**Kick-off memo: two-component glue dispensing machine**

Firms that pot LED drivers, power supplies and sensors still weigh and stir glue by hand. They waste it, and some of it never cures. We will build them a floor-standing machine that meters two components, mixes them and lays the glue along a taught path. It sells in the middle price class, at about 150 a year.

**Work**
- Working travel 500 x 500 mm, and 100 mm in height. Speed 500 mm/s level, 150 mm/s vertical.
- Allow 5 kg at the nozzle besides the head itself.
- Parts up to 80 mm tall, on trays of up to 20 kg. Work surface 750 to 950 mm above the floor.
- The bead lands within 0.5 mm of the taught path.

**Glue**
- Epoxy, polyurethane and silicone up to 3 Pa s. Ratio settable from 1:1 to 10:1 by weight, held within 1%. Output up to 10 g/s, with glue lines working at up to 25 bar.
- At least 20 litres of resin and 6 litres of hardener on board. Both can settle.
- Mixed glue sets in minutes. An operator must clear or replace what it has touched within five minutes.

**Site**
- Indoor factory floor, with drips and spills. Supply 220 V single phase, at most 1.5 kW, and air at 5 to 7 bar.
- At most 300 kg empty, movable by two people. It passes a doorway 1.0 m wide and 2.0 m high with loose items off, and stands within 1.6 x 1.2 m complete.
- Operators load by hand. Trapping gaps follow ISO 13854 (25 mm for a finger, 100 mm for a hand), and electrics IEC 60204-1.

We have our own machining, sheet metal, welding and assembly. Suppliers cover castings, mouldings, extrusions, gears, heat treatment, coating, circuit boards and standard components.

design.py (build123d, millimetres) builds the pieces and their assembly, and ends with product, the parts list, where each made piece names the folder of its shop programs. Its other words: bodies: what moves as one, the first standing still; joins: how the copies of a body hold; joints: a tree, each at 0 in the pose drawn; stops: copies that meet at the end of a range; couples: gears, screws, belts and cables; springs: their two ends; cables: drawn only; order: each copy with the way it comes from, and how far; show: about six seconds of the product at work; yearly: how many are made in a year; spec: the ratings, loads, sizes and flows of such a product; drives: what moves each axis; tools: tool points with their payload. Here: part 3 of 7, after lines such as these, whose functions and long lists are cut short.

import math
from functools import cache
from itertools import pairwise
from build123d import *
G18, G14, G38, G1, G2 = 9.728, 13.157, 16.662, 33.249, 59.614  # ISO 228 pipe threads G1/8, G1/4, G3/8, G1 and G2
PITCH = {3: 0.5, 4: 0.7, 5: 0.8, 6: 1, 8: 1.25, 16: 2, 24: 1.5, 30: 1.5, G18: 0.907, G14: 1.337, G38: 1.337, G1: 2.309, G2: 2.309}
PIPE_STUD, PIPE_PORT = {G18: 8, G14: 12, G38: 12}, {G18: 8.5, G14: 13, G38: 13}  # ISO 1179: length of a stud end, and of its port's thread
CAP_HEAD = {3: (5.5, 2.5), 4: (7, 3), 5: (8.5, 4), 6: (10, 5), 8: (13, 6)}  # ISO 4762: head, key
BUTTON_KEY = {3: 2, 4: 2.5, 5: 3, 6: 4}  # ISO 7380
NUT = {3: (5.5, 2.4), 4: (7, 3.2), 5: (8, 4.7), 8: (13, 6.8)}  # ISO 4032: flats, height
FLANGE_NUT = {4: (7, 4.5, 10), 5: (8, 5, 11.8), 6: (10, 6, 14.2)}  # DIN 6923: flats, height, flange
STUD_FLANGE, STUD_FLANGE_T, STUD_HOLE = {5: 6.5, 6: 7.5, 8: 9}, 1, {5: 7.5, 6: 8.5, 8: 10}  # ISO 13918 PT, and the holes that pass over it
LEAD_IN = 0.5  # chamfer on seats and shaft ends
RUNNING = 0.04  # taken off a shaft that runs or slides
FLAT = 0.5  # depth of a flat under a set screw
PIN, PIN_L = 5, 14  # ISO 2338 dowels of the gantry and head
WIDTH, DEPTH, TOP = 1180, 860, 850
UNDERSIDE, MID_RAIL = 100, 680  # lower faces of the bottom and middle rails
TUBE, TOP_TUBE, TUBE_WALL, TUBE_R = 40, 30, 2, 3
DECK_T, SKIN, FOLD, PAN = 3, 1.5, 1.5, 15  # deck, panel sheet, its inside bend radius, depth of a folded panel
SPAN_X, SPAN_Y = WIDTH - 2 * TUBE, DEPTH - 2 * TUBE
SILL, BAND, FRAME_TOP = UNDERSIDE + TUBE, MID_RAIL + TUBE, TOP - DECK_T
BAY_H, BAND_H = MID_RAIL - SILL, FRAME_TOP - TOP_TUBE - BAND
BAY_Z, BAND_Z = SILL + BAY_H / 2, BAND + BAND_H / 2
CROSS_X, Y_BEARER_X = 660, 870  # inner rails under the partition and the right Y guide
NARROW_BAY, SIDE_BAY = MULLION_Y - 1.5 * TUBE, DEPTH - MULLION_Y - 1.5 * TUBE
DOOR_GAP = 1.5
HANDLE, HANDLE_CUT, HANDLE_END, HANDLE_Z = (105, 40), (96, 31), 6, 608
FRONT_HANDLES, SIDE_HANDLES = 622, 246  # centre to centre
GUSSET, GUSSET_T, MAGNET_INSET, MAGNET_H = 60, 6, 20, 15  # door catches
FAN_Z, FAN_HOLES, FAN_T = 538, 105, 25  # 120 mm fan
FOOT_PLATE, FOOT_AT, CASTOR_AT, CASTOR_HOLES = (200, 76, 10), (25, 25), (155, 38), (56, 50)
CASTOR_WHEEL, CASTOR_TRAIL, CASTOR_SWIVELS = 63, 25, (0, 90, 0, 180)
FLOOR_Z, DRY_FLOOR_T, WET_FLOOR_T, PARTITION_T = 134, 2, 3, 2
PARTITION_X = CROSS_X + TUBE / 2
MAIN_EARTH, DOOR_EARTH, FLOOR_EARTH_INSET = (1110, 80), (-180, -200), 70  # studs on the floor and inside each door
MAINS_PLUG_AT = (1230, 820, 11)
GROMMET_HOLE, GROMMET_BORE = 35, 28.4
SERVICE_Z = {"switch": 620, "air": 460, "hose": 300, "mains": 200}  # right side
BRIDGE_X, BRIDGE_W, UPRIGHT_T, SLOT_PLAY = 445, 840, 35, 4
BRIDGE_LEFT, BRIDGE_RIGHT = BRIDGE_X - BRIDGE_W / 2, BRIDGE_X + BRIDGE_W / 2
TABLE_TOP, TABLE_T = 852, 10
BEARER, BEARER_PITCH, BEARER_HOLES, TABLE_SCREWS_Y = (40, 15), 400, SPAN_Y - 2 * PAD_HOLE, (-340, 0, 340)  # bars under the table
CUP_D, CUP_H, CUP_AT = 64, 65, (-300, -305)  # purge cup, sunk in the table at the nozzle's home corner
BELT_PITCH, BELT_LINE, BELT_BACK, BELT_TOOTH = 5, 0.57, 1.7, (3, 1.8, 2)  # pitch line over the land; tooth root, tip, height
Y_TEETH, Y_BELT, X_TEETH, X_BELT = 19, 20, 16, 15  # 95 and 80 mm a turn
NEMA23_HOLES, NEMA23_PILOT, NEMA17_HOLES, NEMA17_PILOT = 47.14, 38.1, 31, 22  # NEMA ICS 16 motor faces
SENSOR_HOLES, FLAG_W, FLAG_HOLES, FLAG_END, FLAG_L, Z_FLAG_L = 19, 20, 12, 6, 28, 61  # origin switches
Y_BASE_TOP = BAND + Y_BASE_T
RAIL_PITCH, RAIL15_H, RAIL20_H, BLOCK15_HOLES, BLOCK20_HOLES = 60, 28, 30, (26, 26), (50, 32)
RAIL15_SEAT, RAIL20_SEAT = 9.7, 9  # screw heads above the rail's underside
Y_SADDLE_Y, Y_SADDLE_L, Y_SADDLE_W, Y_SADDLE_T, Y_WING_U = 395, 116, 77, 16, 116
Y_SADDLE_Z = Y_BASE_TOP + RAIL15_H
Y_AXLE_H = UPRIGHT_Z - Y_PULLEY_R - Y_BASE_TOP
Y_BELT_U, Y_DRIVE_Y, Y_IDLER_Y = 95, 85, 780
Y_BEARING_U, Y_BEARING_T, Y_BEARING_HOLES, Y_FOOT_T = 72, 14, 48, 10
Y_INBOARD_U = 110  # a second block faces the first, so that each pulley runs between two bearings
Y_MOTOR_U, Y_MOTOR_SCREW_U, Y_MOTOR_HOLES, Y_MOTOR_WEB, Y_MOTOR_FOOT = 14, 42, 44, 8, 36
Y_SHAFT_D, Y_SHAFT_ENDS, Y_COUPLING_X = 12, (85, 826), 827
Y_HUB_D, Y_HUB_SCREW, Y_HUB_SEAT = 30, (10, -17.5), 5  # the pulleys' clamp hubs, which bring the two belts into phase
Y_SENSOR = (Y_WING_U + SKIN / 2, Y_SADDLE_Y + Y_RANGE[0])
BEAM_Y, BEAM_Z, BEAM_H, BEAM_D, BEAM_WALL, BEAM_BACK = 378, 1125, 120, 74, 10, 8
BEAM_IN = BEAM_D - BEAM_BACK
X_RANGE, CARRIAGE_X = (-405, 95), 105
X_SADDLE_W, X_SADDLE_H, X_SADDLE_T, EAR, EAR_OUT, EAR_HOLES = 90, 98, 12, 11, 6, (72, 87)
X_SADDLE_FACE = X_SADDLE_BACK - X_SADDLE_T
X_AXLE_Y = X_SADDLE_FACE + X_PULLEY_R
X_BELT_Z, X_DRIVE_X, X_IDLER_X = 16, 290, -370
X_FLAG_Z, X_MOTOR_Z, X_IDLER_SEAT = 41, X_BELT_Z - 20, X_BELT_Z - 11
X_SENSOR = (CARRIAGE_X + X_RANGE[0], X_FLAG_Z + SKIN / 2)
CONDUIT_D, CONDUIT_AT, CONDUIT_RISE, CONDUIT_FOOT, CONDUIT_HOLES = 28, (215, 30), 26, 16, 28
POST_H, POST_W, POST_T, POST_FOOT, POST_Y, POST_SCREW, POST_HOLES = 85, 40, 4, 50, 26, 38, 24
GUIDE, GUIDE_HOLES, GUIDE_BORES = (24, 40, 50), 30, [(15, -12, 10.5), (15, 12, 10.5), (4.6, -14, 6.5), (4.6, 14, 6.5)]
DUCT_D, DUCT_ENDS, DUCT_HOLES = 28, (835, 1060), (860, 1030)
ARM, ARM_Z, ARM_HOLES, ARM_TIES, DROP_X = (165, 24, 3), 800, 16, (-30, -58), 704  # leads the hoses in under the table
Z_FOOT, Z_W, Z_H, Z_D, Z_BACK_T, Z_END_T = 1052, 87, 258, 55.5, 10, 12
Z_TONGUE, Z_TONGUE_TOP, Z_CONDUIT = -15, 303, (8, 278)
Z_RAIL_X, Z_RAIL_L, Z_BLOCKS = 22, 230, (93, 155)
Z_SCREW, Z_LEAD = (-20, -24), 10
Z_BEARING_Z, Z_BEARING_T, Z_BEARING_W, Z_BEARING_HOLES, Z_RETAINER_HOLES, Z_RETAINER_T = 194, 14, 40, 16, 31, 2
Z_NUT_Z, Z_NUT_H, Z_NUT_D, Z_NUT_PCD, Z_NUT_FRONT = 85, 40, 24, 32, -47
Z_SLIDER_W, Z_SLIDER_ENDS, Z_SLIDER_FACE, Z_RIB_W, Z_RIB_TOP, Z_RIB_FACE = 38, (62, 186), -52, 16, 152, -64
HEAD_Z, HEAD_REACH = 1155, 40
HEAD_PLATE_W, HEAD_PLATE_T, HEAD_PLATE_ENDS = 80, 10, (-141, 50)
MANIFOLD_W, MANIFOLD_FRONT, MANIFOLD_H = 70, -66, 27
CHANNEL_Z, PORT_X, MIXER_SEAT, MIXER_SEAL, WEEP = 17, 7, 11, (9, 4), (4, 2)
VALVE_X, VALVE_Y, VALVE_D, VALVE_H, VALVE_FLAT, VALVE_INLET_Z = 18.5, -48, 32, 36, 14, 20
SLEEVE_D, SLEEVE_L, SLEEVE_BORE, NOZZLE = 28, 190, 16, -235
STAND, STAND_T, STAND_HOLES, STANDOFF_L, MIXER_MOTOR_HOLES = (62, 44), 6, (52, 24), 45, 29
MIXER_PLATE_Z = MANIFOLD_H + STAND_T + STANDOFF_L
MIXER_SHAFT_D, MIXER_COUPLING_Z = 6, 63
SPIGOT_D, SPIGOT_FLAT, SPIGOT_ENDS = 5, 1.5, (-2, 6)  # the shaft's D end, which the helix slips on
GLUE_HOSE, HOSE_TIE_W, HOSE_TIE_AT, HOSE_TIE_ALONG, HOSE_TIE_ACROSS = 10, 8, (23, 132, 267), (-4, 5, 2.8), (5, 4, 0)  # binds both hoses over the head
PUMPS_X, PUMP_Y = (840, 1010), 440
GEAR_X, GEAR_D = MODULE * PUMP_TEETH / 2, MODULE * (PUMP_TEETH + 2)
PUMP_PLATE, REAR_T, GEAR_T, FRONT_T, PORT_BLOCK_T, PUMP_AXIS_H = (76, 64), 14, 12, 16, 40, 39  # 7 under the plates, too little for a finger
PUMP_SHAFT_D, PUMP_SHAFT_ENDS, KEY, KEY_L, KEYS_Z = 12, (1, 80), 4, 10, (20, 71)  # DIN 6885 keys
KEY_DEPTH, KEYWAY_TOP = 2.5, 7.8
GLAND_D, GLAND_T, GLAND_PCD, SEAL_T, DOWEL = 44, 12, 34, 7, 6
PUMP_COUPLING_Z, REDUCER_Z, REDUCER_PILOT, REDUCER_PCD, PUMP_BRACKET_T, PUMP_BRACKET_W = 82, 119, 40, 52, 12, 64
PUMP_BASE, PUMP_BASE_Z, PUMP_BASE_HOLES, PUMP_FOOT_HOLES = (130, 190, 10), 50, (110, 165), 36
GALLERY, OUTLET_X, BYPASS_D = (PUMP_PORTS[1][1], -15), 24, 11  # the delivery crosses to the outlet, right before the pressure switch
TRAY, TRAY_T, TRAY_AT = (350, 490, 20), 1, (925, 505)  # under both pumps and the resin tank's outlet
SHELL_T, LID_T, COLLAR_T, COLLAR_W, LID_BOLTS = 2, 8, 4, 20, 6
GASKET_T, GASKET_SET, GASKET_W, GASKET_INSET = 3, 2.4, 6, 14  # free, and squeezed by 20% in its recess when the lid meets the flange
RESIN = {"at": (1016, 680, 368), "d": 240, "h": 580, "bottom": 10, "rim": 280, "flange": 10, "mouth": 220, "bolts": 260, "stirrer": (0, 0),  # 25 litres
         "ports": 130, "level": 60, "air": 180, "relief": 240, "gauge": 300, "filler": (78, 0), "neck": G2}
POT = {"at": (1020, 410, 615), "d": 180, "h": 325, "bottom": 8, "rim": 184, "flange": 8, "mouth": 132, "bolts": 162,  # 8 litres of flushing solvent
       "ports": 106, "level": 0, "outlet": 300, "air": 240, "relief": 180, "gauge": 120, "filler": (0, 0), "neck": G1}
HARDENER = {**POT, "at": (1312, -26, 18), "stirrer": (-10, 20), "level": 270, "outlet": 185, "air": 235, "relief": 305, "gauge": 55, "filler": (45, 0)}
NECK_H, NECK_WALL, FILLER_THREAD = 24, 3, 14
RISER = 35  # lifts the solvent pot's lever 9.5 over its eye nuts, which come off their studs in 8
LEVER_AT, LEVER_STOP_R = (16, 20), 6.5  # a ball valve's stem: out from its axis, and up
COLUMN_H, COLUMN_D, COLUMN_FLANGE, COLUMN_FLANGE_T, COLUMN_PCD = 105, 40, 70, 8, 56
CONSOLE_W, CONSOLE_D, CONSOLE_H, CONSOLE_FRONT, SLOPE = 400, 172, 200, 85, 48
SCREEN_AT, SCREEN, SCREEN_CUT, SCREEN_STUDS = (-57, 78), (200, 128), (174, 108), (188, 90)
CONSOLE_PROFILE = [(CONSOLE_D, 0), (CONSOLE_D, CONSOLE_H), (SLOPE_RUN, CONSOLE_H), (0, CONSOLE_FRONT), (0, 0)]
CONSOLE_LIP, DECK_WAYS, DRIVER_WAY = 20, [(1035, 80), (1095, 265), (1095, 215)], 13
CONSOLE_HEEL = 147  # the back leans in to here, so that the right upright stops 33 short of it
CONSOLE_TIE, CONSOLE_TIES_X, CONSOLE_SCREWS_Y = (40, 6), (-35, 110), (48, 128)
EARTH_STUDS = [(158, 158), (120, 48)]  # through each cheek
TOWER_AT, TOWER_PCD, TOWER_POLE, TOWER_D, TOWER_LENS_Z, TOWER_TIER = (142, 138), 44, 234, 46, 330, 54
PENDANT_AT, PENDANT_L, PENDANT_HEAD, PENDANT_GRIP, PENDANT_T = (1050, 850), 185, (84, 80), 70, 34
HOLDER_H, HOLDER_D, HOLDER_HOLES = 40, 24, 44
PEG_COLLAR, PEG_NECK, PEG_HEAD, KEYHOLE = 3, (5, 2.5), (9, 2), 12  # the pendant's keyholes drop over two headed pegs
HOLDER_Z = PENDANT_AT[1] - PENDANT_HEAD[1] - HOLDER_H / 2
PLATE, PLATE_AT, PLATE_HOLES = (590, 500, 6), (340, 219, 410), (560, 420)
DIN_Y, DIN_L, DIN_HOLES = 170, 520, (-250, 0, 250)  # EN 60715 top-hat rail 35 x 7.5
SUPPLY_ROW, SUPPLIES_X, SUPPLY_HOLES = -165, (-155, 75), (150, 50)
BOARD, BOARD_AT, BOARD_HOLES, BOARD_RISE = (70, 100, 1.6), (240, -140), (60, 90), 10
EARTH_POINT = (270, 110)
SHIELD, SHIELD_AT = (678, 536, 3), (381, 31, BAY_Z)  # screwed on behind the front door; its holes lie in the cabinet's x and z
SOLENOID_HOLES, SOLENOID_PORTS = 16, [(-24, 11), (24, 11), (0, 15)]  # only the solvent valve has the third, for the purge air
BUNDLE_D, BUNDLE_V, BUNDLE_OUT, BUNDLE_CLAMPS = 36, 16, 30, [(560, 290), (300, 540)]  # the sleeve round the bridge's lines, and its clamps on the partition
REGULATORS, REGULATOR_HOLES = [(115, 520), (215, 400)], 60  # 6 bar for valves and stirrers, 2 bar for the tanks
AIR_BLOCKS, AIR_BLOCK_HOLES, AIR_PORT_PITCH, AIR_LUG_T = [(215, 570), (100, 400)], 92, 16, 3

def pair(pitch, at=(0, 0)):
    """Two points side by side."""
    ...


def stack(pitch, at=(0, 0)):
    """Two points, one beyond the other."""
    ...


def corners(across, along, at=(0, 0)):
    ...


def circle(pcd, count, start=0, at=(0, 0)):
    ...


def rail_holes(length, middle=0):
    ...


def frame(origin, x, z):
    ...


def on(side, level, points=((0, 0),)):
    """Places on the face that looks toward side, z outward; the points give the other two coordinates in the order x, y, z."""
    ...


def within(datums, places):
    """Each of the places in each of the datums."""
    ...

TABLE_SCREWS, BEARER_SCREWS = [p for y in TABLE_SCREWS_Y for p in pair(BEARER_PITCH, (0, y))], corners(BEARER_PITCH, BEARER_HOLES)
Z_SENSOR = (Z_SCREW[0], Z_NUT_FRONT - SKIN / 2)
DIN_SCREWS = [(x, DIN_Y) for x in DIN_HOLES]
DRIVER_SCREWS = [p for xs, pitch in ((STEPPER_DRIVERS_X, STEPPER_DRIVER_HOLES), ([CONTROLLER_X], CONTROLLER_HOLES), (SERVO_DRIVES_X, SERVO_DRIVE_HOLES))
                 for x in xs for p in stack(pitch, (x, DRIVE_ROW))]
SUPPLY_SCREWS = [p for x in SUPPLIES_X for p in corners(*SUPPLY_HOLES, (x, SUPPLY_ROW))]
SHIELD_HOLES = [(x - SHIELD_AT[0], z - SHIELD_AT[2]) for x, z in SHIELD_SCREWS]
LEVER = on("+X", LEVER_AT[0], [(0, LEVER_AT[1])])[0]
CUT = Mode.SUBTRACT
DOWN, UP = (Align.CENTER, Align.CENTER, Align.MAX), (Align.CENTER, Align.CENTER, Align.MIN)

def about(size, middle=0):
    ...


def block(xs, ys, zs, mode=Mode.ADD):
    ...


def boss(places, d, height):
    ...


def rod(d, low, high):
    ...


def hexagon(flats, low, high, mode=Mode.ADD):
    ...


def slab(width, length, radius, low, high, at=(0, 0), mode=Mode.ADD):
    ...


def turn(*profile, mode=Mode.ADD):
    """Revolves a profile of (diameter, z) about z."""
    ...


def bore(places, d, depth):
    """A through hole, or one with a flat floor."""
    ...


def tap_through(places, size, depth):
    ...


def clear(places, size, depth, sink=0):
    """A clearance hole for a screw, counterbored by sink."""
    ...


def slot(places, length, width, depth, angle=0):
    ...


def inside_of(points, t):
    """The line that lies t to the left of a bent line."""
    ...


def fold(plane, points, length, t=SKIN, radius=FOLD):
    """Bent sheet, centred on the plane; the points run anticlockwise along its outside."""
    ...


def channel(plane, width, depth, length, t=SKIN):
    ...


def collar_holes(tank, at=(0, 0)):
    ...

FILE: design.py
@cache
def make_console_back():
    with BuildPart() as part:
        fold(Plane.YZ, [(CONSOLE_D - SKIN, CONSOLE_H - CONSOLE_LIP), (CONSOLE_HEEL - SKIN, CONSOLE_LIP), (CONSOLE_HEEL - SKIN, 0)], CONSOLE_W - 2 * SKIN)
    return part.part


@cache
def make_console_tie():
    with BuildPart() as part:
        width, t = CONSOLE_TIE
        block(about(width), (SKIN, CONSOLE_HEEL - SKIN), (0, t))
        tap_through(on("+Z", t, [(0, y) for y in CONSOLE_SCREWS_Y]), 6, t)
    return part.part


@cache
def make_console_cheek():
    with BuildPart() as part:
        with BuildSketch(Plane.YZ) as outline:
            Polygon(*[(p.X, p.Y) for p in inside_of(CONSOLE_PROFILE, SKIN)], align=None)
            fillet(outline.vertices().filter_by(lambda v: v.Y > 1), FOLD)
        extrude(amount=SKIN)
        clear(on("-X", 0, EARTH_STUDS), 4, SKIN)
    return part.part


@cache
def make_pendant_holder():
    with BuildPart() as part:
        channel(Plane.XZ, PENDANT_GRIP + 1 + 2 * SKIN, HOLDER_D, HOLDER_H)
        clear(on("-Z", 0, pair(HOLDER_HOLES)), 4, SKIN)
    return part.part


@cache
def make_electrical_plate():
    with BuildPart() as part:
        width, height, t = PLATE
        slab(width, height, 5, -t, 0)
        clear(on("+Z", 0, corners(*PLATE_HOLES)), 6, t)
        clear(on("+Z", 0, SUPPLY_SCREWS), 4, t)
        tap_through(on("+Z", 0, DIN_SCREWS + DRIVER_SCREWS + [EARTH_POINT]), 4, t)
        tap_through(on("+Z", 0, corners(*BOARD_HOLES, BOARD_AT)), 3, t)
    return part.part


@cache
def make_output_board():
    with BuildPart() as part:
        block(about(BOARD[0]), about(BOARD[1]), (0, BOARD[2]))
        bore(on("-Z", 0, corners(*BOARD_HOLES)), 3.2, BOARD[2])
    return part.part


# ---- Standard parts
@cache
def make_cap_screw(d, length):
    head, key = CAP_HEAD[d]
    with BuildPart() as part:
        turn((0, -length), (d, -length), (d, 0), (head, 0), (head, d), (0, d))
        hexagon(key, 0.45 * d, d, CUT)
    return part.part


@cache
def make_button_screw(d, length):
    with BuildPart() as part:
        turn((0, -length), (d, -length), (d, 0), (1.9 * d, 0), (1.8 * d, 0.2 * d), (0.85 * d, 0.55 * d), (0, 0.55 * d))
        hexagon(BUTTON_KEY[d], 0.15 * d, d, CUT)
    return part.part


@cache
def make_hex_screw(d, length):
    with BuildPart() as part:
        rod(d, -length, 0)
        hexagon(NUT[d][0], 0, 0.7 * d)
    return part.part


@cache
def make_weld_stud(d, length):
    flange, neck = STUD_FLANGE[d], d - 0.66 * PITCH[d]
    with BuildPart() as part:
        turn((0, 0), (flange, 0), (flange, STUD_FLANGE_T), (neck, STUD_FLANGE_T), (neck, 2), (d, 2), (d, length - LEAD_IN), (d - 1, length), (0, length))
    return part.part


@cache
def make_clinch_stud(d, length):
    """Its head sinks flush into the sheet's far face."""
    with BuildPart() as part:
        turn((0, 0), (d, 0), (d, length - 0.12 * d), (0.76 * d, length), (0, length))
    return part.part


@cache
def make_flange_nut(d):
    flats, height, flange = FLANGE_NUT[d]
    with BuildPart() as part:
        hexagon(flats, 0, height)
        turn((0, 0), (flange, 0), (flange, 1), (flats - 0.5, 2), (0, 2))
        bore(on("-Z", 0), d, height)
    return part.part


@cache
def make_set_screw(d, length):
    with BuildPart() as part:
        rod(d, -length, 0)
        hexagon(d / 2, -0.4 * length, 0, CUT)
    return part.part


@cache
def make_nut(d, flats, height):
    with BuildPart() as part:
        hexagon(flats, 0, height)
        bore(on("-Z", 0), d, height)
    return part.part


@cache
def make_ring(inside, outside, length):
    """Bearing rings, bushes, seals and bezels."""
    with BuildPart() as part:
        turn((inside, 0), (outside, 0), (outside, length), (inside, length))
    return part.part


@cache
def make_o_ring(inside, cord):
    with BuildPart() as part:
        Torus((inside + cord) / 2, cord / 2)
    return part.part


@cache
def make_standoff(d, flats, length, stud):
    with BuildPart() as part:
        hexagon(flats, 0, length)
        rod(d, -stud, 0)
        bore(on("+Z", length), d, 2.2 * d)
    return part.part


@cache
def make_stud_mount(d, height, thread, stud):
    """Pot magnet, glide or buffer on its stud."""
    with BuildPart() as part:
        turn((0, -stud), (thread, -stud), (thread, 0), (d, 0), (d, height - 0.5), (d - 1, height), (0, height))
    return part.part


@cache
def make_dowel():
    with BuildPart() as part:
        rod(DOWEL, 0, 40)
    return part.part


@cache
def make_pin():
    with BuildPart() as part:
        rod(PIN, 0, PIN_L)
        chamfer(part.edges().filter_by(GeomType.CIRCLE), LEAD_IN)
    return part.part


@cache
def make_key():
    with BuildPart() as part:
        with BuildSketch():
            SlotOverall(KEY_L, KEY, rotation=90)
        extrude(amount=KEY)
    return part.part


@cache
def make_bumper():
    with BuildPart() as part:
        turn((0, 0), (10, 0), (8.4, -3), (0, -3))
    return part.part


@cache
def make_eye_nut():
    with BuildPart() as part:
        turn((0, 0), (20, 0), (17, 8.5), (0, 8.5))
        with Locations(Pos(0, 0, 18.5) * Rot(0, 90, 0)):
            Torus(14, 4)
        bore(on("-Z", 0), 8, 14)
    return part.part


@cache
def make_earth_lug():
    with BuildPart() as part:
        rod(10, 0, 1)
        block((0, 12), about(5), (0, 1))
        boss(on("+X", 9, [(0, 3.2)]), 6, 11)
        bore(on("-Z", 0), 5.3, 1)
    return part.part


@cache
def make_cable_tie():
    with BuildPart() as part:
        half = [(0, ARM[1] / 2), (ARM[2], ARM[1] / 2), (8, 15.2), (DUCT_D - 3, 15.2), (DUCT_D, ARM[1] / 2)]  # drawn tight round arm and hoses
        inside = [(y, -z) for y, z in half] + half[::-1]
        with BuildSketch(Plane.YZ):
            Polygon(*inside, align=None)
            offset(amount=1.3)
            Polygon(*inside, align=None, mode=CUT)
        extrude(amount=2.4, both=True)
        block(about(8), (-7, -1), about(7))
    return part.part


@cache
def make_hose_tie():
    with BuildPart() as part:
        with BuildSketch():
            SlotCenterToCenter(GLUE_HOSE, GLUE_HOSE + 3)
            SlotCenterToCenter(GLUE_HOSE, GLUE_HOSE, mode=CUT)
        extrude(amount=HOSE_TIE_W / 2, both=True)
        block(about(8), (GLUE_HOSE / 2 + 1, GLUE_HOSE / 2 + 7), about(HOSE_TIE_W + 3))
    return part.part


@cache
def make_bundle_clamp():
    with BuildPart() as part:
        rod(12, 0, BUNDLE_OUT)
        boss(on("+Y", -10, [(0, BUNDLE_OUT)]), BUNDLE_D + 6, 20)
        block(about(BUNDLE_D + 22), about(14), about(6, BUNDLE_OUT))  # the ears of its two halves
        bore(on("+Y", 10, [(0, BUNDLE_OUT)]), BUNDLE_D, 20)
        bore(on("-Z", 0), 6, 11)
    return part.part


@cache
def make_mains_plug():
    with BuildPart() as part:
        turn((0, 0), (12, 0), (16, 18), (0, 18))
        slab(38, 2 * MAINS_PLUG_AT[2], 8, 18, 42)
        with Locations(*on("+Z", 42, [(-7, -4), (7, -4), (0, 6)])):
            Box(1.5, 6.3, 18, align=UP)
    return part.part


@cache
def make_thumb_screw():
    with BuildPart() as part:
        turn((0, -12), (5, -12), (5, 0), (16, 0), (16, 9), (0, 9))
    return part.part


@cache
def make_grommet(panel):
    with BuildPart() as part:
        turn((GROMMET_BORE, 2.5), (39.5, 2.5), (39.5, 0), (GROMMET_HOLE, 0), (GROMMET_HOLE, -panel), (39.5, -panel), (39.5, -panel - 2.5), (GROMMET_BORE, -panel - 2.5))
    return part.part


# ---- Cabinet fittings
@cache
def make_foot_pad():
    with BuildPart() as part:
        turn((0, 0), (78, 0), (82, 3), (82, 13), (74, 18), (40, 23), (20, 23), (20, 10), (0, 10))
    return part.part


@cache
def make_foot_stud():
    with BuildPart() as part:
        turn((0, 10), (20, 10), (20, 23), (38, 23), (36, 28), (16, 31), (16, 125), (0, 125))
        hexagon(22, 36, 47)
    return part.part


@cache
def make_castor_fork():
    with BuildPart() as part:
        axle = CASTOR_WHEEL / 2 - UNDERSIDE + FOOT_PLATE[2]
        rod(54, -15, -7)
        for y in (-15, 18):
            with BuildSketch(Plane.XZ.offset(-y)):
                Polygon((-24, -12), (21, -12), (21, -20), (9 - CASTOR_TRAIL, axle - 8), (-9 - CASTOR_TRAIL, axle - 8), (-9 - CASTOR_TRAIL, axle + 10), align=None)
            extrude(amount=3, dir=(0, -1, 0))
        boss(on("+Y", -19.5, [(-CASTOR_TRAIL, axle)]), 10, 39)
    return part.part


@cache
def make_castor_plate():
    with BuildPart() as part:
        slab(74, 68, 6, -3, 0)
        rod(50, -7, -3)
        clear(on("+Z", 0, corners(*CASTOR_HOLES)), 6, 3)
    return part.part


@cache
def make_castor_wheel():
    with BuildPart() as part:
        d = CASTOR_WHEEL
        turn((10, -14.5), (20, -14.5), (22, -9), (44, -9), (48, -13), (d - 6, -13), (d, -9), (d, 9), (d - 6, 13), (48, 13), (44, 9), (22, 9), (20, 14.5), (10, 14.5))
    return part.part


@cache
def make_handle():
    with BuildPart() as part:
        width, height = HANDLE_CUT[0] - 0.4, HANDLE_CUT[1] - 0.4
        slab(*HANDLE, 3, -2.5, 0)
        for end in pair(HANDLE[0] - HANDLE_END):  # raised end caps
            slab(HANDLE_END, HANDLE[1], 2, -5, 0, at=end)
        block(about(width), about(height), (0, 18))
        slab(width - 3, height - 3, 2, -2.5, 16.5, mode=CUT)
        block(about(width), (5, height / 2), (-2.5, -0.5))  # finger lip
        with BuildSketch(Plane.YZ):  # barbs behind the sheet
            Polygon((height / 2, SKIN), (height / 2 + 0.7, SKIN), (height / 2, SKIN + 4), align=None)
            mirror(about=Plane.YZ)
        extrude(amount=15, both=True)
    return part.part


@cache
def make_fan():
    with BuildPart() as part:
        slab(120, 120, 6, 0, FAN_T)
        bore(on("-Z", 0), 116, FAN_T)
        bore(on("-Z", 0, corners(FAN_HOLES, FAN_HOLES)), 4.3, FAN_T)
        rod(42, 2, FAN_T)
        with Locations((0, 0, FAN_T - 1.5)), PolarLocations(0, 2, 45, 180):
            Box(118, 5, 3)
        with Locations((0, 0, 11)), PolarLocations(36, 7):
            Box(38, 24, 1.5, rotation=(40, 0, 0))
    return part.part


@cache
def make_panel_fitting(thread, flats, d, height, passage):
    """Cable gland, bulkhead union or round socket."""
    with BuildPart() as part:
        rod(thread, -10, 0)
        hexagon(flats, 0, 3)
        rod(d, 3, height)
        bore(on("+Z", height), passage, height + 10)
    return part.part


# ---- Guides and drives
def rail_bar(width, height, length, play=0):
    w, waist = width / 2 + play, 0.365 * width + play
    half = [(w, -play), (w, 0.45 * height), (waist, 0.58 * height), (waist, 0.68 * height), (w, 0.8 * height), (w, height + play)]
    with BuildSketch(Plane.YZ) as section:
        Polygon(*half, *[(-y, z) for y, z in reversed(half)], align=None)
    extrude(section.sketch, length / 2, both=True, mode=CUT if play else Mode.ADD)


@cache
def make_rail(size, length):
    height, screw, seated = {15: (15, 4, RAIL15_SEAT), 20: (17.5, 5, RAIL20_SEAT)}[size]
    with BuildPart() as part:
        rail_bar(size, height, length)
        clear(on("+Z", height, [(x, 0) for x in rail_holes(length)]), screw, height, sink=height - seated)
    return part.part


@cache
def make_rail_block(size):
    rail, top, width, length, steel, holes, screw = {15: (15, RAIL15_H, 34, 61.4, 39.4, BLOCK15_HOLES, 4), 20: (17.5, RAIL20_H, 44, 92.2, 65.2, BLOCK20_HOLES, 5)}[size]
    with BuildPart() as part:
        block(about(steel), about(width), (4.5, top))
        block(about(length), about(width - 1), (4.5, top - 1))
        rail_bar(size, rail, length, 0.05)
        bore(on("+Z", top, corners(*holes)), screw, screw + 1.5)
    return part.part


@cache
def make_stepper23(length, shaft, open_end=False):
    with BuildPart() as part:
        slab(56.4, 56.4, 4, -length, 0)
        with Locations(*on("+Z", -5, corners(56.4, 56.4))):
            Box(19, 19, length - 5, align=DOWN, mode=CUT)  # room for the screws
        rod(NEMA23_PILOT, 0, 1.6)
        bore(on("+Z", 0, corners(NEMA23_HOLES, NEMA23_HOLES)), 5, 5)
        rotor(shaft + 0.06, 2, 34.6, length - 9.95, 9.95, CUT)
        if open_end:
            bore(on("-Z", -length), shaft + 2, 10)
    return part.part


def rotor(d, out, core, back, front, mode=Mode.ADD):
    turn((0, -back), (core, -back), (core, -front), (d, -front), (d, out), (0, out), mode=mode)


@cache
def make_rotor(d, out, core, back, journal=0, tail=0):
    """A motor's rotor, with a flat on its shaft toward +y; a journal at its end stays round."""
    with BuildPart() as part:
        rotor(d, out, core, back, 10)
        block(about(d), (d / 2 - FLAT, d), (3.5, out - journal), CUT)
        if tail:
            rod(d, -back - tail, -back)
    return part.part


@cache
def make_stepper17():
    with BuildPart() as part:
        slab(42, 42, 5, -48, 0)
        rod(NEMA17_PILOT, 0, 2)
        bore(on("+Z", 0, corners(NEMA17_HOLES, NEMA17_HOLES)), 3, 4.5)
        rotor(5 + 0.06, 2, 22.6, 40.05, 9.95, CUT)
    return part.part


@cache
def make_z_brake():
    with BuildPart() as part:
        slab(42, 42, 5, -76, -48)
        chamfer(part.edges().group_by(Axis.Z)[0], 2)
    return part.part


@cache
def make_mixer_motor():
    with BuildPart() as part:
        turn((0, -74), (36, -74), (42, -70), (42, 0), (17.5, 0), (17.5, 3), (0, 3))
        bore(on("+Z", 0, pair(MIXER_MOTOR_HOLES)), 4, 7)
        rotor(5 + 0.06, 3, 24.6, 60.05, 9.95, CUT)
    return part.part


@cache
def make_air_motor():
    with BuildPart() as part:
        turn((0, -51), (88, -51), (95, -47), (95, -5), (84, 0), (25, 0), (25, 3), (0, 3))
        block(about(30), (-60, -40), (-42, -10))  # port block and silencer
        bore(on("+Z", 0, circle(COLUMN_PCD, 4)), 5, 10)
        rotor(8 + 0.06, 3, 40.6, 40.05, 9.95, CUT)
    return part.part


@cache
def make_pump_servo():
    with BuildPart() as part:
        slab(60, 60, 5, -182, -62)
        rod(60, -62, 0)
        rod(REDUCER_PILOT - RUNNING, 0, 3)
        block(about(22), (30, 42), (-172, -140))  # power and encoder sockets
        bore(on("+Z", 0, circle(REDUCER_PCD, 4, 45)), 5, 10)
        rotor(14 + 0.06, 3, 30.6, 150.05, 9.95, CUT)
    return part.part


@cache
def make_pump_servo_shaft():
    with BuildPart() as part:
        rotor(14, 35, 30, 150, 10)
        block((-9, 0), about(5), (16, 33))  # key 5 x 5
    return part.part


def pulley_body(teeth, width, flange):
    face, d = width + 2, 2 * (teeth * BELT_PITCH / math.tau - BELT_LINE)
    with BuildSketch() as section:
        Circle(d / 2)
        with PolarLocations(d / 2, teeth, 90 + 180 / teeth):
            Polygon((0.2, -1.65), (0.2, 1.65), (-2.2, 1), (-2.2, -1), align=None, mode=CUT)
    extrude(section.sketch, face / 2, both=True)
    boss(on("+Z", face / 2) + on("-Z", -face / 2), flange, 1.5)


@cache
def make_y_pulley():
    with BuildPart() as part:
        pulley_body(Y_TEETH, Y_BELT, 35)
        rod(Y_HUB_D, -22, -12)
        rod(16, Y_BEARING_U - Y_BELT_U, -22)  # bears on the inner ring only
        bore(on("+Z", 13), Y_SHAFT_D, 40)
        block((0, Y_HUB_D), about(1), (-24, -12.5), CUT)  # the clamp's slit, and the cut that frees its jaws
        block((0, Y_HUB_D), about(Y_HUB_D + 2), (-13.3, -12.5), CUT)
        screw = on("+Y", Y_HUB_D / 2, [Y_HUB_SCREW])
        bore(screw, 7.4, Y_HUB_D / 2 - Y_HUB_SEAT)
        clear(screw, 4, Y_HUB_D / 2)
        tap_through(screw, 4, Y_HUB_D)
    return part.part


@cache
def make_x_pulley():
    with BuildPart() as part:
        pulley_body(X_TEETH, X_BELT, 29)
        rod(18, -18, -9)
        bore(on("+Z", 10), 8, 30)
        bore(on("+Y", 9, [(0, -14)]), 4, 9)
    return part.part


@cache
def make_idler(teeth, width, flange):
    with BuildPart() as part:
        pulley_body(teeth, width, flange)
        turn((0, -20), (10.06, -20), (10.06, -6.03), (13.06, -6.03), (13.06, 6.03), (10.06, 6.03), (10.06, 20), (0, 20), mode=CUT)
    return part.part


@cache
def make_idler_core(length):
    """The inner rings of an idler's two bearings, with their spacers."""
    with BuildPart() as part:
        turn((6, -length / 2), (10, -length / 2), (10, -6), (13, -6), (13, 6), (10, 6), (10, length / 2), (6, length / 2))
    return part.part


@cache
def make_belt(teeth, width, span):
    """Round two equal pulleys, at x = 0 and x = span."""
    # an open length whose ends meet under the clamp, drawn closed
    r = teeth * BELT_PITCH / math.tau
    wrap = math.pi * r

    def point(s, depth):
        lap, s = divmod(s, span + wrap)
        a, radius = max(s - span, 0) / r, r - BELT_LINE - depth
        x, y = min(s, span) + radius * math.sin(a), radius * math.cos(a)
        return (span - x, -y) if lap else (x, y)

    root, tip, height = BELT_TOOTH
    tooth = [(-root / 2, 0), (-tip / 2, height), (tip / 2, height), (root / 2, 0)]
    inside = [point((k + 0.5) * BELT_PITCH + u, depth) for k in range(teeth + 2 * span // BELT_PITCH) for u, depth in tooth]
    with BuildSketch() as back, Locations((span / 2, 0)):
        SlotCenterToCenter(span, 2 * (r - BELT_LINE + BELT_BACK))
    with BuildPart() as part:
        extrude(Pos(0, 0, -width / 2) * Face(back.wire(), [Wire.make_polygon(inside)]), width, dir=(0, 0, 1))
    return part.part


@cache
def make_coupling(d, length, driven, driving):
    with BuildPart() as part:
        turn((driven, -length / 2), (d, -length / 2), (d, -2), (d - 2, -2), (d - 2, 2), (d, 2), (d, length / 2), (driving, length / 2), (driving, 0), (driven, 0))
        bore(on("+Y", d / 2, stack(0.6 * length)), 4, d / 2)
    return part.part


@cache
def make_pump_coupling():
    with BuildPart() as part:
        turn((PUMP_SHAFT_D, -22), (28, -22), (28, 22), (14, 22), (14, 0), (PUMP_SHAFT_D, 0))
        block((0, KEYWAY_TOP), about(KEY), (-22, 0), CUT)
        block((0, 9.3), about(5), (0, 22), CUT)
        bore(on("+Y", 14, stack(32)), 4, 14)
    return part.part


@cache
def make_ball_screw():
    with BuildPart() as part:
        top = Z_BEARING_Z + 2
        turn((0, 6), (8, 6), (8, Z_END_T), (10, Z_END_T), (12, Z_END_T + 1), (12, top), (10, top), (10, top + 22), (8, top + 22), (8, top + 36), (0, top + 36))
        block(about(8), (4 - FLAT, 8), (top + 25, top + 36), CUT)
    return part.part


@cache
def make_ball_nut():
    with BuildPart() as part:
        rod(40, -10, 0)
        block(about(40), about(30), (-10, 0), Mode.INTERSECT)
        rod(Z_NUT_D - RUNNING, 0, 30)
        bore(on("-Z", -10), 12, 40)
        clear(on("+Z", 0, circle(Z_NUT_PCD, 4, 45)), 4, 10)
    return part.part


@cache
def make_origin_switch():
    with BuildPart() as part:
        block(about(26), about(13), (0, 3))
        block(about(10), about(13), (0, 22))
        block(about(10), about(5), (12, 22), CUT)
        clear(on("+Z", 3, pair(SENSOR_HOLES)), 3, 3)
    return part.part


# ---- Fluid and air parts
@cache
def make_mixer_tube():
    with BuildPart() as part:
        top, d = MIXER_SEAT, SLEEVE_BORE - 0.2
        turn((17, top), (22, top), (22, top - 2), (d, top - 2), (d, -195), (9, -203), (8, -215), (6, -216), (3.5, NOZZLE), (2, NOZZLE), (6, -202), (13, -194), (13, top - 1.4))
    return part.part


@cache
def make_mixer_helix():
    with BuildPart() as part:
        rod(9, -8, 5)
        rod(4, -192, -8)
        with Locations(*[Pos(0, 0, -16 - 11 * k) * Rot(0, 0, 90 * k) * Rot(35, 0, 0) for k in range(16)]):
            Box(10.6, 1.2, 9)
        block(about(10.6), about(1.2), (-196.5, -189))  # its foot runs on the tube's cone
        with BuildSketch(Plane.XY.offset(5)):  # D socket
            Circle(SPIGOT_D / 2 + 0.02)
            with Locations((SPIGOT_FLAT + 0.02, 0)):
                Rectangle(SPIGOT_D, SPIGOT_D, align=(Align.MIN, Align.CENTER), mode=CUT)
        extrude(amount=SPIGOT_ENDS[0] - 5.2, mode=CUT)
    return part.part


@cache
def make_purge_cup():
    with BuildPart() as part:
        foot = CUP_D - 8
        turn((0, -CUP_H), (foot, -CUP_H), (CUP_D, 0), (CUP_D + 8, 0), (CUP_D + 8, 1.5), (CUP_D - 1.6, 1.5), (foot - 1.6, 1 - CUP_H), (0, 1 - CUP_H))
    return part.part

@cache
def make_elbow(thread, flats, reach, rise, nut, passage, branch=0):
    """Its thread points to -z, its hose nut to +y, and a branch at that height to -x."""
    with BuildPart() as part:
        rod(thread, -PIPE_STUD[thread], 0)
        hexagon(flats, 0, 5)
        block(about(flats - 1), about(flats - 1), (5, reach + flats / 2))
        boss(on("+Y", 0, [(0, reach)]), flats - 3, rise)
        with BuildSketch(Plane(on("+Y", rise - 16, [(0, reach)])[0])):
            RegularPolygon(nut / 2, 6, major_radius=False)
        extrude(amount=14)
        if branch:
            boss(on("-X", 0, [(branch, reach)]), flats - 4, 16)
            bore(on("-X", -16, [(branch, reach)]), passage, 16)
        bore(on("-Z", -PIPE_STUD[thread]), passage, reach + PIPE_STUD[thread])
        bore(on("+Y", rise, [(0, reach)]), passage + 1, rise + passage / 2 + 0.5)
    return part.part


@cache
def make_dip_tube():
    with BuildPart() as part:
        rod(10, -335, 0)
        rod(G14, -LID_T, 0)
        hexagon(17, 0, 7)
        rod(15, 7, 38)
        boss(on("+X", 0, [(0, 29)]), 14, 26)
        bore(on("-Z", -335), 8, 368)
        bore(on("+X", 26, [(0, 29)]), 7, 26)
    return part.part


@cache
def make_fitting(thread, stud, flats, height, passage):
    with BuildPart() as part:
        rod(thread, -stud, 0)
        hexagon(flats, 0, height / 4)
        rod(flats - 1, 0, height - 3)
        rod(flats - 3, 0, height)
        bore(on("+Z", height), passage, height + stud)
    return part.part


@cache
def make_branch_fitting():
    with BuildPart() as part:
        rod(5, -4, 0)
        hexagon(10, 0, 5)
        slab(11, 22, 5, 5, 22)
        bore(on("-Z", -4), 2.5, 14)
        slot(on("+Z", 11), 16, 4, 3, 90)
        bore(on("+Z", 22, stack(11)), 3, 12)
    return part.part


@cache
def make_ball_valve():
    with BuildPart() as part:
        rod(G14, -LID_T, 0)
        hexagon(20, 0, 34)
        rod(16, 34, 50)
        boss(on("+X", 0, [(0, LEVER_AT[1])]), 16, LEVER_AT[0])
        boss(within(LEVER, on("+Z", 0, circle(2 * LEVER_STOP_R, 1, 135))), 2, 3)  # stop pin
        bore([LEVER], 7.06, 10)
        bore(on("+Z", 50), 8, 60)
    return part.part


@cache
def make_valve_lever():
    with BuildPart() as part:
        slab(18, 78, 5, 0, 4, at=(0, 31))
        rod(7, -10, 0)  # stem
        rod(5, 4, 10)
        with BuildSketch():  # a quarter turn
            SlotArc(Edge.make_circle(LEVER_STOP_R, start_angle=46, end_angle=134), 2.2)
        extrude(amount=4, mode=CUT)
    return part.part


@cache
def make_relief_valve():
    with BuildPart() as part:
        rod(G14, -LID_T, 0)
        hexagon(17, 0, 8)
        turn((0, 8), (22, 8), (24, 30), (20, 34), (0, 34))
    return part.part


@cache
def make_bypass_valve():
    with BuildPart() as part:
        thread = -PIPE_STUD[G38]
        turn((0, -37), (BYPASS_D - RUNNING, -37), (BYPASS_D - RUNNING, -28), (8, -28), (8, thread), (G38, thread), (G38, 0), (18, 0), (18, 38), (0, 38))
        hexagon(22, 0, 10)
    return part.part


@cache
def make_riser():
    with BuildPart() as part:
        rod(G14, -LID_T, 0)
        hexagon(17, 0, RISER)
        bore(on("+Z", RISER), 8, RISER + LID_T)
        bore(on("+Z", RISER), G14, PIPE_PORT[G14])
    return part.part


@cache
def make_filler_cap(thread):
    with BuildPart() as part:
        turn((thread, -FILLER_THREAD), (thread + 7, -FILLER_THREAD), (thread + 7, 2), (thread + 5, 3), (0, 3), (0, 0), (thread, 0))
        slab(thread, 6, 2, 3, 13)  # grip
    return part.part


@cache
def make_pressure_switch():
    with BuildPart() as part:
        rod(G18, -8, 0)
        hexagon(22, 0, 10)
        turn((0, 10), (21, 10), (21, 34), (12, 42), (0, 42))
    return part.part


@cache
def make_gauge():
    with BuildPart() as part:
        rod(G14, -LID_T, 0)
        hexagon(14, 0, 16)
        boss(on("+X", -12, [(0, 33)]), 40, 24)
        bore(on("+X", 12, [(0, 33)]), 36, 1.5)
    return part.part


@cache
def make_float_switch(length):
    with BuildPart() as part:
        rod(G14, 0, LID_T + 8)
        hexagon(17, -6, 0)
        turn((0, -length), (16, -length), (24, 6 - length), (24, 22 - length), (8, 30 - length), (8, -6), (0, -6))
    return part.part


@cache
def make_solenoid_valve(ports=2):
    with BuildPart() as part:
        block((-35, 42), (-5, 22), (0, 18))
        block((42, 70), (-5, 30), (0, 20))  # coil and plug
        boss(on("+Z", 18, SOLENOID_PORTS[:ports]), 12, 16)  # push-in fittings
        clear(on("+Z", 18, pair(SOLENOID_HOLES)), 3, 18)
    return part.part


@cache
def make_air_block(ports):
    with BuildPart() as part:
        block(about(AIR_BLOCK_HOLES + 14), about(18), (0, AIR_LUG_T))
        block(about(ports * AIR_PORT_PITCH), about(18), (0, 18))
        boss(on("+Z", 18, [((k - (ports - 1) / 2) * AIR_PORT_PITCH, 0) for k in range(ports)]), 12, 16)
        clear(on("+Z", AIR_LUG_T, pair(AIR_BLOCK_HOLES)), 4, AIR_LUG_T)
    return part.part


@cache
def make_filter_regulator():
    with BuildPart() as part:
        block(about(REGULATOR_HOLES + 14), about(20), (0, AIR_LUG_T))
        block(about(40), about(36), (0, 46))
        boss(on("+Y", 18, [(0, 24)]), 30, 38)
        boss(on("-Y", -18, [(0, 24)]), 36, 62)
        rod(36, 46, 62)
        boss(on("+X", 20, [(0, 28)]) + on("-X", -20, [(0, 28)]), 15, 4)
        clear(on("+Z", AIR_LUG_T, pair(REGULATOR_HOLES)), 4, AIR_LUG_T)
    return part.part


# ---- Controls
@cache
def make_touch_panel():
    with BuildPart() as part:
        slab(*SCREEN, 5, 0, 6)
        chamfer(part.edges().group_by(Axis.Z)[-1], 1.5)
        block(about(154), about(86, 4), (4.5, 6), CUT)
        block(about(SCREEN_CUT[0] - 2), about(SCREEN_CUT[1] - 2), (-28, 0))
        boss(on("-Z", 0, corners(*SCREEN_STUDS)), 4, 8)
    return part.part


@cache
def make_touch_glass():
    with BuildPart() as part:
        block(about(154), about(86, 4), (4.5, 5.5))
    return part.part


def barrel():
    """The 22 mm operator under a button's head."""
    turn((0, -12), (22, -12), (22, 7), (25, 7), (25, 9), (0, 9))


@cache
def make_push_button():
    with BuildPart() as part:
        barrel()
        turn((0, 9), (25, 9), (25, 15), (20, 18), (0, 19))
    return part.part


@cache
def make_selector():
    with BuildPart() as part:
        barrel()
        rod(25, 9, 16)
        slab(8, 27, 3, 16, 29)
    return part.part


@cache
def make_emergency_stop():
    with BuildPart() as part:
        barrel()
        turn((0, 9), (22, 9), (22, 24), (40, 26), (40, 33), (32, 38), (0, 40))
    return part.part


@cache
def make_contact_block():
    with BuildPart() as part:
        turn((22, 0), (29, 0), (29, -12), (22, -12))
        block(about(28), about(30), (-40, -12))
    return part.part


@cache
def make_tower_base():
    with BuildPart() as part:
        turn((10, 0), (64, 0), (64, 5), (44, 12), (40, 20), (18, 20), (18, 4), (10, 4))
        bore(on("-Z", 0, circle(TOWER_PCD, 4, 45)), 4, 10)
    return part.part


@cache
def make_tower_body():
    with BuildPart() as part:
        top, rings = TOWER_LENS_Z + 3 * TOWER_TIER, []
        for z in (TOWER_LENS_Z + k * TOWER_TIER for k in range(3)):
            rings += [(TOWER_D, z), (30, z), (30, z + TOWER_TIER - 3), (TOWER_D, z + TOWER_TIER - 3)]
        turn((0, TOWER_POLE + 20), (18, TOWER_POLE + 20), (18, TOWER_POLE), (TOWER_D, TOWER_POLE), *rings, (TOWER_D, top + 3), (TOWER_D - 4, top + 5), (0, top + 5))
        with Locations((0, 0, TOWER_LENS_Z - 18)), PolarLocations(TOWER_D / 2, 10):
            Box(6, 4, 18, mode=CUT)  # buzzer slots
    return part.part


@cache
def make_pendant():
    with BuildPart() as part:
        width, head = PENDANT_HEAD
        slab(width, head, 9, 0, PENDANT_T, at=(0, -head / 2))
        slab(PENDANT_GRIP, PENDANT_L - 20, 9, 0, PENDANT_T, at=(0, -PENDANT_L / 2 - 10))
        chamfer(part.edges().group_by(Axis.Z)[-1], 2.5)
        block(about(60), about(46, -36), (PENDANT_T - 2, PENDANT_T), CUT)
        block(about(60), (0, 4), (10, 22))  # hanging lug
        bore(on("-Y", -PENDANT_L, [(0, PENDANT_T / 2)]), 14, 6)
        block(about(54), about(94, -124), (PENDANT_T - 1, PENDANT_T), CUT)
        (neck, skin), way, peg = PEG_NECK, PEG_HEAD[0] + 1, HOLDER_Z - PENDANT_AT[1]
        keyholes = pair(HOLDER_HOLES, (0, peg - KEYHOLE / 2))
        slot(on("-Z", 0, keyholes), KEYHOLE + neck, neck, skin, 90)
        slot(on("-Z", skin - 0.2, keyholes), KEYHOLE + way, way, PEG_HEAD[1] + 1, 90)
        bore(on("-Z", 0, pair(HOLDER_HOLES, (0, peg - KEYHOLE))), way, skin)
    return part.part


@cache
def make_pendant_display():
    with BuildPart() as part:
        block(about(60), about(46, -36), (PENDANT_T - 2, PENDANT_T - 0.5))
    return part.part


@cache
def make_pendant_keys():
    with BuildPart() as part:
        block(about(54), about(94, -124), (PENDANT_T - 1, PENDANT_T - 0.4))
        with Locations((0, -124, PENDANT_T)), GridLocations(18, 15, 3, 6):
            Box(11, 9, 2)
    return part.part


@cache
def make_pendant_peg():
    with BuildPart() as part:
        under = PEG_COLLAR + PEG_NECK[1]
        rod(4, -8, 0)
        hexagon(10, 0, PEG_COLLAR)
        rod(PEG_NECK[0], PEG_COLLAR, under)
        rod(PEG_HEAD[0], under, under + PEG_HEAD[1])
    return part.part


@cache
def make_pendant_boot():
    with BuildPart() as part:
        turn((0, -6), (14, -6), (14, 0), (24, 0), (20, 30), (10, 36), (0, 36))
    return part.part


@cache
def make_pendant_plug():
    with BuildPart() as part:
        turn((16, 0), (20, 0), (20, 16), (16, 18), (15, 32), (10, 36), (0, 36), (0, 8), (16, 8))
    return part.part


# ---- Electrical units
@cache
def make_din_rail():
    with BuildPart() as part:
        half = [(13.5, 0), (13.5, 6.5), (17.5, 6.5), (17.5, 7.5), (12.5, 7.5), (12.5, 1)]
        with BuildSketch(Plane.YZ):
            Polygon(*half, *[(-y, z) for y, z in reversed(half)], align=None)
        extrude(amount=DIN_L / 2, both=True)
        clear(on("-Z", 0, [(x, 0) for x in DIN_HOLES]), 4, 1)
    return part.part


@cache
def make_din_unit(width, height, depth, poles):
    """Clips on the rail; a row of screw terminals lies on each shoulder."""
    with BuildPart() as part:
        block(about(width), about(height), (4, depth - 16))
        block(about(width), about(height - 32), (4, depth))
        block(about(width), about(35), (6.5, 7.5), CUT)
        block(about(width), about(31), (4, 6.5), CUT)
        bore(on("+Z", depth - 16, [p for k in range(poles) for p in stack(height - 16, ((k + 0.5) * width / poles - width / 2, 0))]), 5, 4)
    return part.part


@cache
def make_drive_unit(width, holes, depth, fins):
    """A drive or controller on its mounting foot, with plug-in terminals in front."""
    with BuildPart() as part:
        block(about(width), about(holes + 12), (0, 3))
        block(about(width), about(holes - 14), (0, depth))
        block(about(12), about(holes - 30), (depth, depth + 10))
        for k in range(fins):
            block((-width / 2, 8 - width / 2), about(holes), about(5, 12 + 10 * k), CUT)
        clear(on("+Z", 3, stack(holes)), 4, 3)
    return part.part


@cache
def make_power_supply():
    with BuildPart() as part:
        block(about(215), about(115), (0, 30))
        block((90, 108), about(90), (16, 30), CUT)  # terminals
        slot(on("+Z", 30, [(x, 0) for x in range(-84, 72, 14)]), 84, 5, 1, 90)
        bore(on("-Z", 0, corners(*SUPPLY_HOLES)), 4, 5)
    return part.part


# ---- Where the sub-assemblies lie
UPRIGHT, FORE, BEHIND = Rot(0, -90, 0), Rot(0, 0, 90), on("-Z", -SKIN)[0]
MIDDLE = (WIDTH / 2, DEPTH / 2)


def wall(side, along, z):
    """A place on the cabinet's skin: y up, z inward."""
    return {"front": frame((along, 0, z), (-1, 0, 0), (0, 1, 0)), "rear": frame((along, DEPTH, z), (1, 0, 0), (0, -1, 0)),
            "left": frame((0, along, z), (0, 1, 0), (1, 0, 0)), "right": frame((WIDTH, along, z), (0, -1, 0), (-1, 0, 0))}[side]


def both_sides(points, z):
    """Places on the left Y guide, then on the right one, x inward."""
    return [Pos(BRIDGE_LEFT + u, y, z) for u, y in points] + [Pos(BRIDGE_RIGHT - u, y, z) * Rot(0, 0, 180) for u, y in points]


def y_axles(u, y):
    return within(both_sides([(u, y)], Y_AXLE_Z), on("+X", 0))


def set_screws(*shafts, flat=FLAT):
    """M4 x 5 screws from +y, each down on a shaft given as (diameter, z)."""
    return [on("+Y", d / 2 - flat + 5, [(0, z)])[0] for d, z in shafts]


def lid_ports(use):
    return [lid * Rot(0, 0, tank[use]) * Pos(tank["ports"] / 2, 0) for lid, tank in zip(LIDS, TANKS) if use in tank]


BAYS = [(wall(side, WIDTH / 2, BAY_Z), SPAN_X, FRONT_HANDLES) for side in ("front", "rear")]
BAYS += [(wall(side, DEPTH - TUBE - SIDE_BAY / 2, BAY_Z), SIDE_BAY, SIDE_HANDLES) for side in ("left", "right")]
DOORS = [bay * Pos(0, -DOOR_GAP / 2) for bay, _, _ in BAYS]
GUSSETS = [bay * Pos(x, y, SKIN + MAGNET_H + GUSSET_T / 2) * Rot(0, 0, angle) for bay, width, _ in BAYS for (x, y), angle in zip(corners(width, BAY_H), (0, 90, 270, 180))]
DOOR_EARTHS = within(DOORS, Pos(*DOOR_EARTH, SKIN) * FORE)
FLOOR_EARTHS = [(at.position.X, at.position.Y) for at in within(DOORS, Pos(DOOR_EARTH[0], 0, FLOOR_EARTH_INSET))] + [MAIN_EARTH]
EARTH_LUGS = within(DOOR_EARTHS, Pos(0, 0, STUD_FLANGE_T)) + [Pos(x, y, FLOOR_Z + (WET_FLOOR_T if x > CROSS_X else DRY_FLOOR_T)) for x, y in FLOOR_EARTHS]
FOOT_PLATES = [Pos(x, y, UNDERSIDE - FOOT_PLATE[2] / 2) * Rot(180 * bool(y), 180 * bool(x), 0) for x, y in corners(WIDTH, DEPTH, MIDDLE)]
FEET = corners(WIDTH - 2 * FOOT_AT[0], DEPTH - 2 * FOOT_AT[1], MIDDLE)
CASTORS = on("+Z", UNDERSIDE - FOOT_PLATE[2], corners(WIDTH - 2 * CASTOR_AT[0], DEPTH - 2 * CASTOR_AT[1], MIDDLE))
CASTOR_FORKS = [at * Rot(0, 0, angle) for at, angle in zip(CASTORS, CASTOR_SWIVELS)]
FAN = wall("left", TUBE + NARROW_BAY / 2, FAN_Z)
SERVICE = {use: on("+X", WIDTH, [(TUBE + NARROW_BAY / 2, z)])[0] for use, z in SERVICE_Z.items()}
PARTITION = on("+X", PARTITION_X + PARTITION_T)[0]
ELECTRICS = Pos(*PLATE_AT) * Rot(90, 0, 0)
PLATE_PADS = [ELECTRICS * Pos(x, y, -PLATE[2]) * Rot(0, 0, 180 * (x > 0)) for x, y in corners(*PLATE_HOLES)]
SHIELD_FACE = Pos(*SHIELD_AT) * Rot(90, 0, 0)
SHIELD_PADS = [SHIELD_FACE * Pos(x, y) * Rot(0, 0, 90 * (x < 0)) for x, y in SHIELD_HOLES]
TABLE = Pos(BRIDGE_X, DEPTH / 2, TABLE_TOP)
TABLE_PADS = [TABLE * Pos(x, y, -TABLE_T - BEARER[1]) * FORE for x, y in BEARER_SCREWS]

Y_AXLE_Z = Y_BASE_TOP + Y_AXLE_H
Y_BEARINGS = y_axles(Y_BEARING_U - 8, Y_DRIVE_Y) + y_axles(Y_INBOARD_U, Y_DRIVE_Y)
Y_COUPLING = on("+X", Y_COUPLING_X, [(Y_DRIVE_Y, Y_AXLE_Z)])
Y_MOTOR = frame((BRIDGE_RIGHT - Y_MOTOR_U, Y_DRIVE_Y, Y_AXLE_Z), (0, -1, 0), (-1, 0, 0))
Y_SADDLES = both_sides([(0, Y_SADDLE_Y)], Y_SADDLE_Z)
BEAM = Pos(BRIDGE_X, BEAM_Y, BEAM_Z)
CARRIAGE = BEAM * Pos(CARRIAGE_X, 0, 0)
X_DRIVE, X_IDLER = (BEAM * Pos(x, X_AXLE_Y, X_BELT_Z) * Rot(0, 0, 180) for x in (X_DRIVE_X, X_IDLER_X))
X_MOTOR = X_DRIVE * Pos(0, 0, X_MOTOR_Z - X_BELT_Z)
POST = BEAM * Pos(BRIDGE_W / 2, POST_Y, BEAM_H / 2)
HOSE_GUIDE = POST * Pos(0, 0, POST_H - GUIDE[2] / 2)
DUCT = Pos(BRIDGE_RIGHT - UPRIGHT_T / 2, BEAM_Y + BEAM_D, 0)
HOUSING = CARRIAGE * Pos(0, -EAR_OUT - Z_BACK_T, Z_FOOT - BEAM_Z)
SPINDLE, SLIDER = HOUSING * Pos(*Z_SCREW), HOUSING * Pos(Z_RAIL_X, 0)
Z_MOTOR, Z_COUPLING = SPINDLE * on("-Z", Z_H)[0] * FORE, SPINDLE * Pos(0, 0, Z_H - 25) * FORE
CONDUIT_BRACKETS = [BEAM * Pos(*CONDUIT_AT, BEAM_H / 2), HOUSING * on("+Y", Z_BACK_T, [Z_CONDUIT])[0]]
CLAMPS = within(Y_SADDLES, Pos(Y_BELT_U, 0, Y_SADDLE_T + BELT_BACK) * FORE) + within(CARRIAGE, on("-Y", X_SADDLE_FACE - BELT_BACK, [(0, X_BELT_Z)]))
SWITCHES = [both_sides([Y_SENSOR], Y_BASE_TOP)[0] * FORE, BEAM * on("-Y", BEAM_IN, [X_SENSOR])[0], HOUSING * on("-Z", Z_H - Z_END_T, [Z_SENSOR])[0]]
FLAGS = [Y_SADDLES[0] * frame((Y_WING_U, 0, Y_SADDLE_T / 2), (0, -1, 0), (1, 0, 0)), CARRIAGE * Pos(0, X_SADDLE_FACE + FLAG_END, X_FLAG_Z),
         HOUSING * on("-Y", Z_NUT_FRONT, [(Z_SCREW[0], Z_NUT_Z + Z_NUT_H - FLAG_END)])[0]]

HEAD = HOUSING * Pos(0, Z_RIB_FACE - HEAD_PLATE_T - HEAD_REACH, HEAD_Z - Z_FOOT)
VALVES = [HEAD * Pos(s * VALVE_X, VALVE_Y, MANIFOLD_H) * Rot(0, 0, 90 - 90 * s) for s in (-1, 1)]
INLETS = within(VALVES, on("+X", VALVE_FLAT, [(0, VALVE_INLET_Z)]))
FLUSHES = [HEAD * frame((s * MANIFOLD_W / 2, 0, CHANNEL_Z), (0, s, 0), (s, 0, 0)) for s in (-1, 1)]
MIXER_MOTOR, MIXER_COUPLING = HEAD * on("-Z", MIXER_PLATE_Z + STAND_T)[0], HEAD * Pos(0, 0, MIXER_COUPLING_Z) * Rot(0, 0, 180)

PUMP_BASES = [Pos(x, PUMP_Y - PUMP_BASE_Z, FLOOR_Z + WET_FLOOR_T + TRAY_T) for x in PUMPS_X]
PUMPS = within(PUMP_BASES, Pos(0, PUMP_BASE_Z, PUMP_BASE[2] + PUMP_AXIS_H) * Rot(90, 0, 0))
PUMP_AXES = within(PUMPS, Pos(-GEAR_X, 0))
PUMP_SERVOS = within(PUMP_AXES, Pos(0, 0, REDUCER_Z) * Rot(0, 180, 0))

TANKS = [RESIN, HARDENER, POT]
RIMS = [Pos(*tank["at"]) * Pos(0, 0, tank["h"]) for tank in TANKS]
LIDS = [rim * Pos(0, 0, tank["flange"] + LID_T) for rim, tank in zip(RIMS, TANKS)]
GASKETS = within(LIDS, Pos(0, 0, -LID_T - (GASKET_T + GASKET_SET) / 2))
FILLERS = [lid * Pos(*tank["filler"]) for lid, tank in zip(LIDS, TANKS)]
LID_STUDS = [lid * Pos(0, 0, -LID_T) * at for lid, tank in zip(LIDS, TANKS) for at in PolarLocations(tank["bolts"] / 2, LID_BOLTS, 30)]
COLLAR_STUDS = on("+Z", FRAME_TOP, collar_holes(RESIN, RESIN["at"]) + collar_holes(POT, POT["at"]))
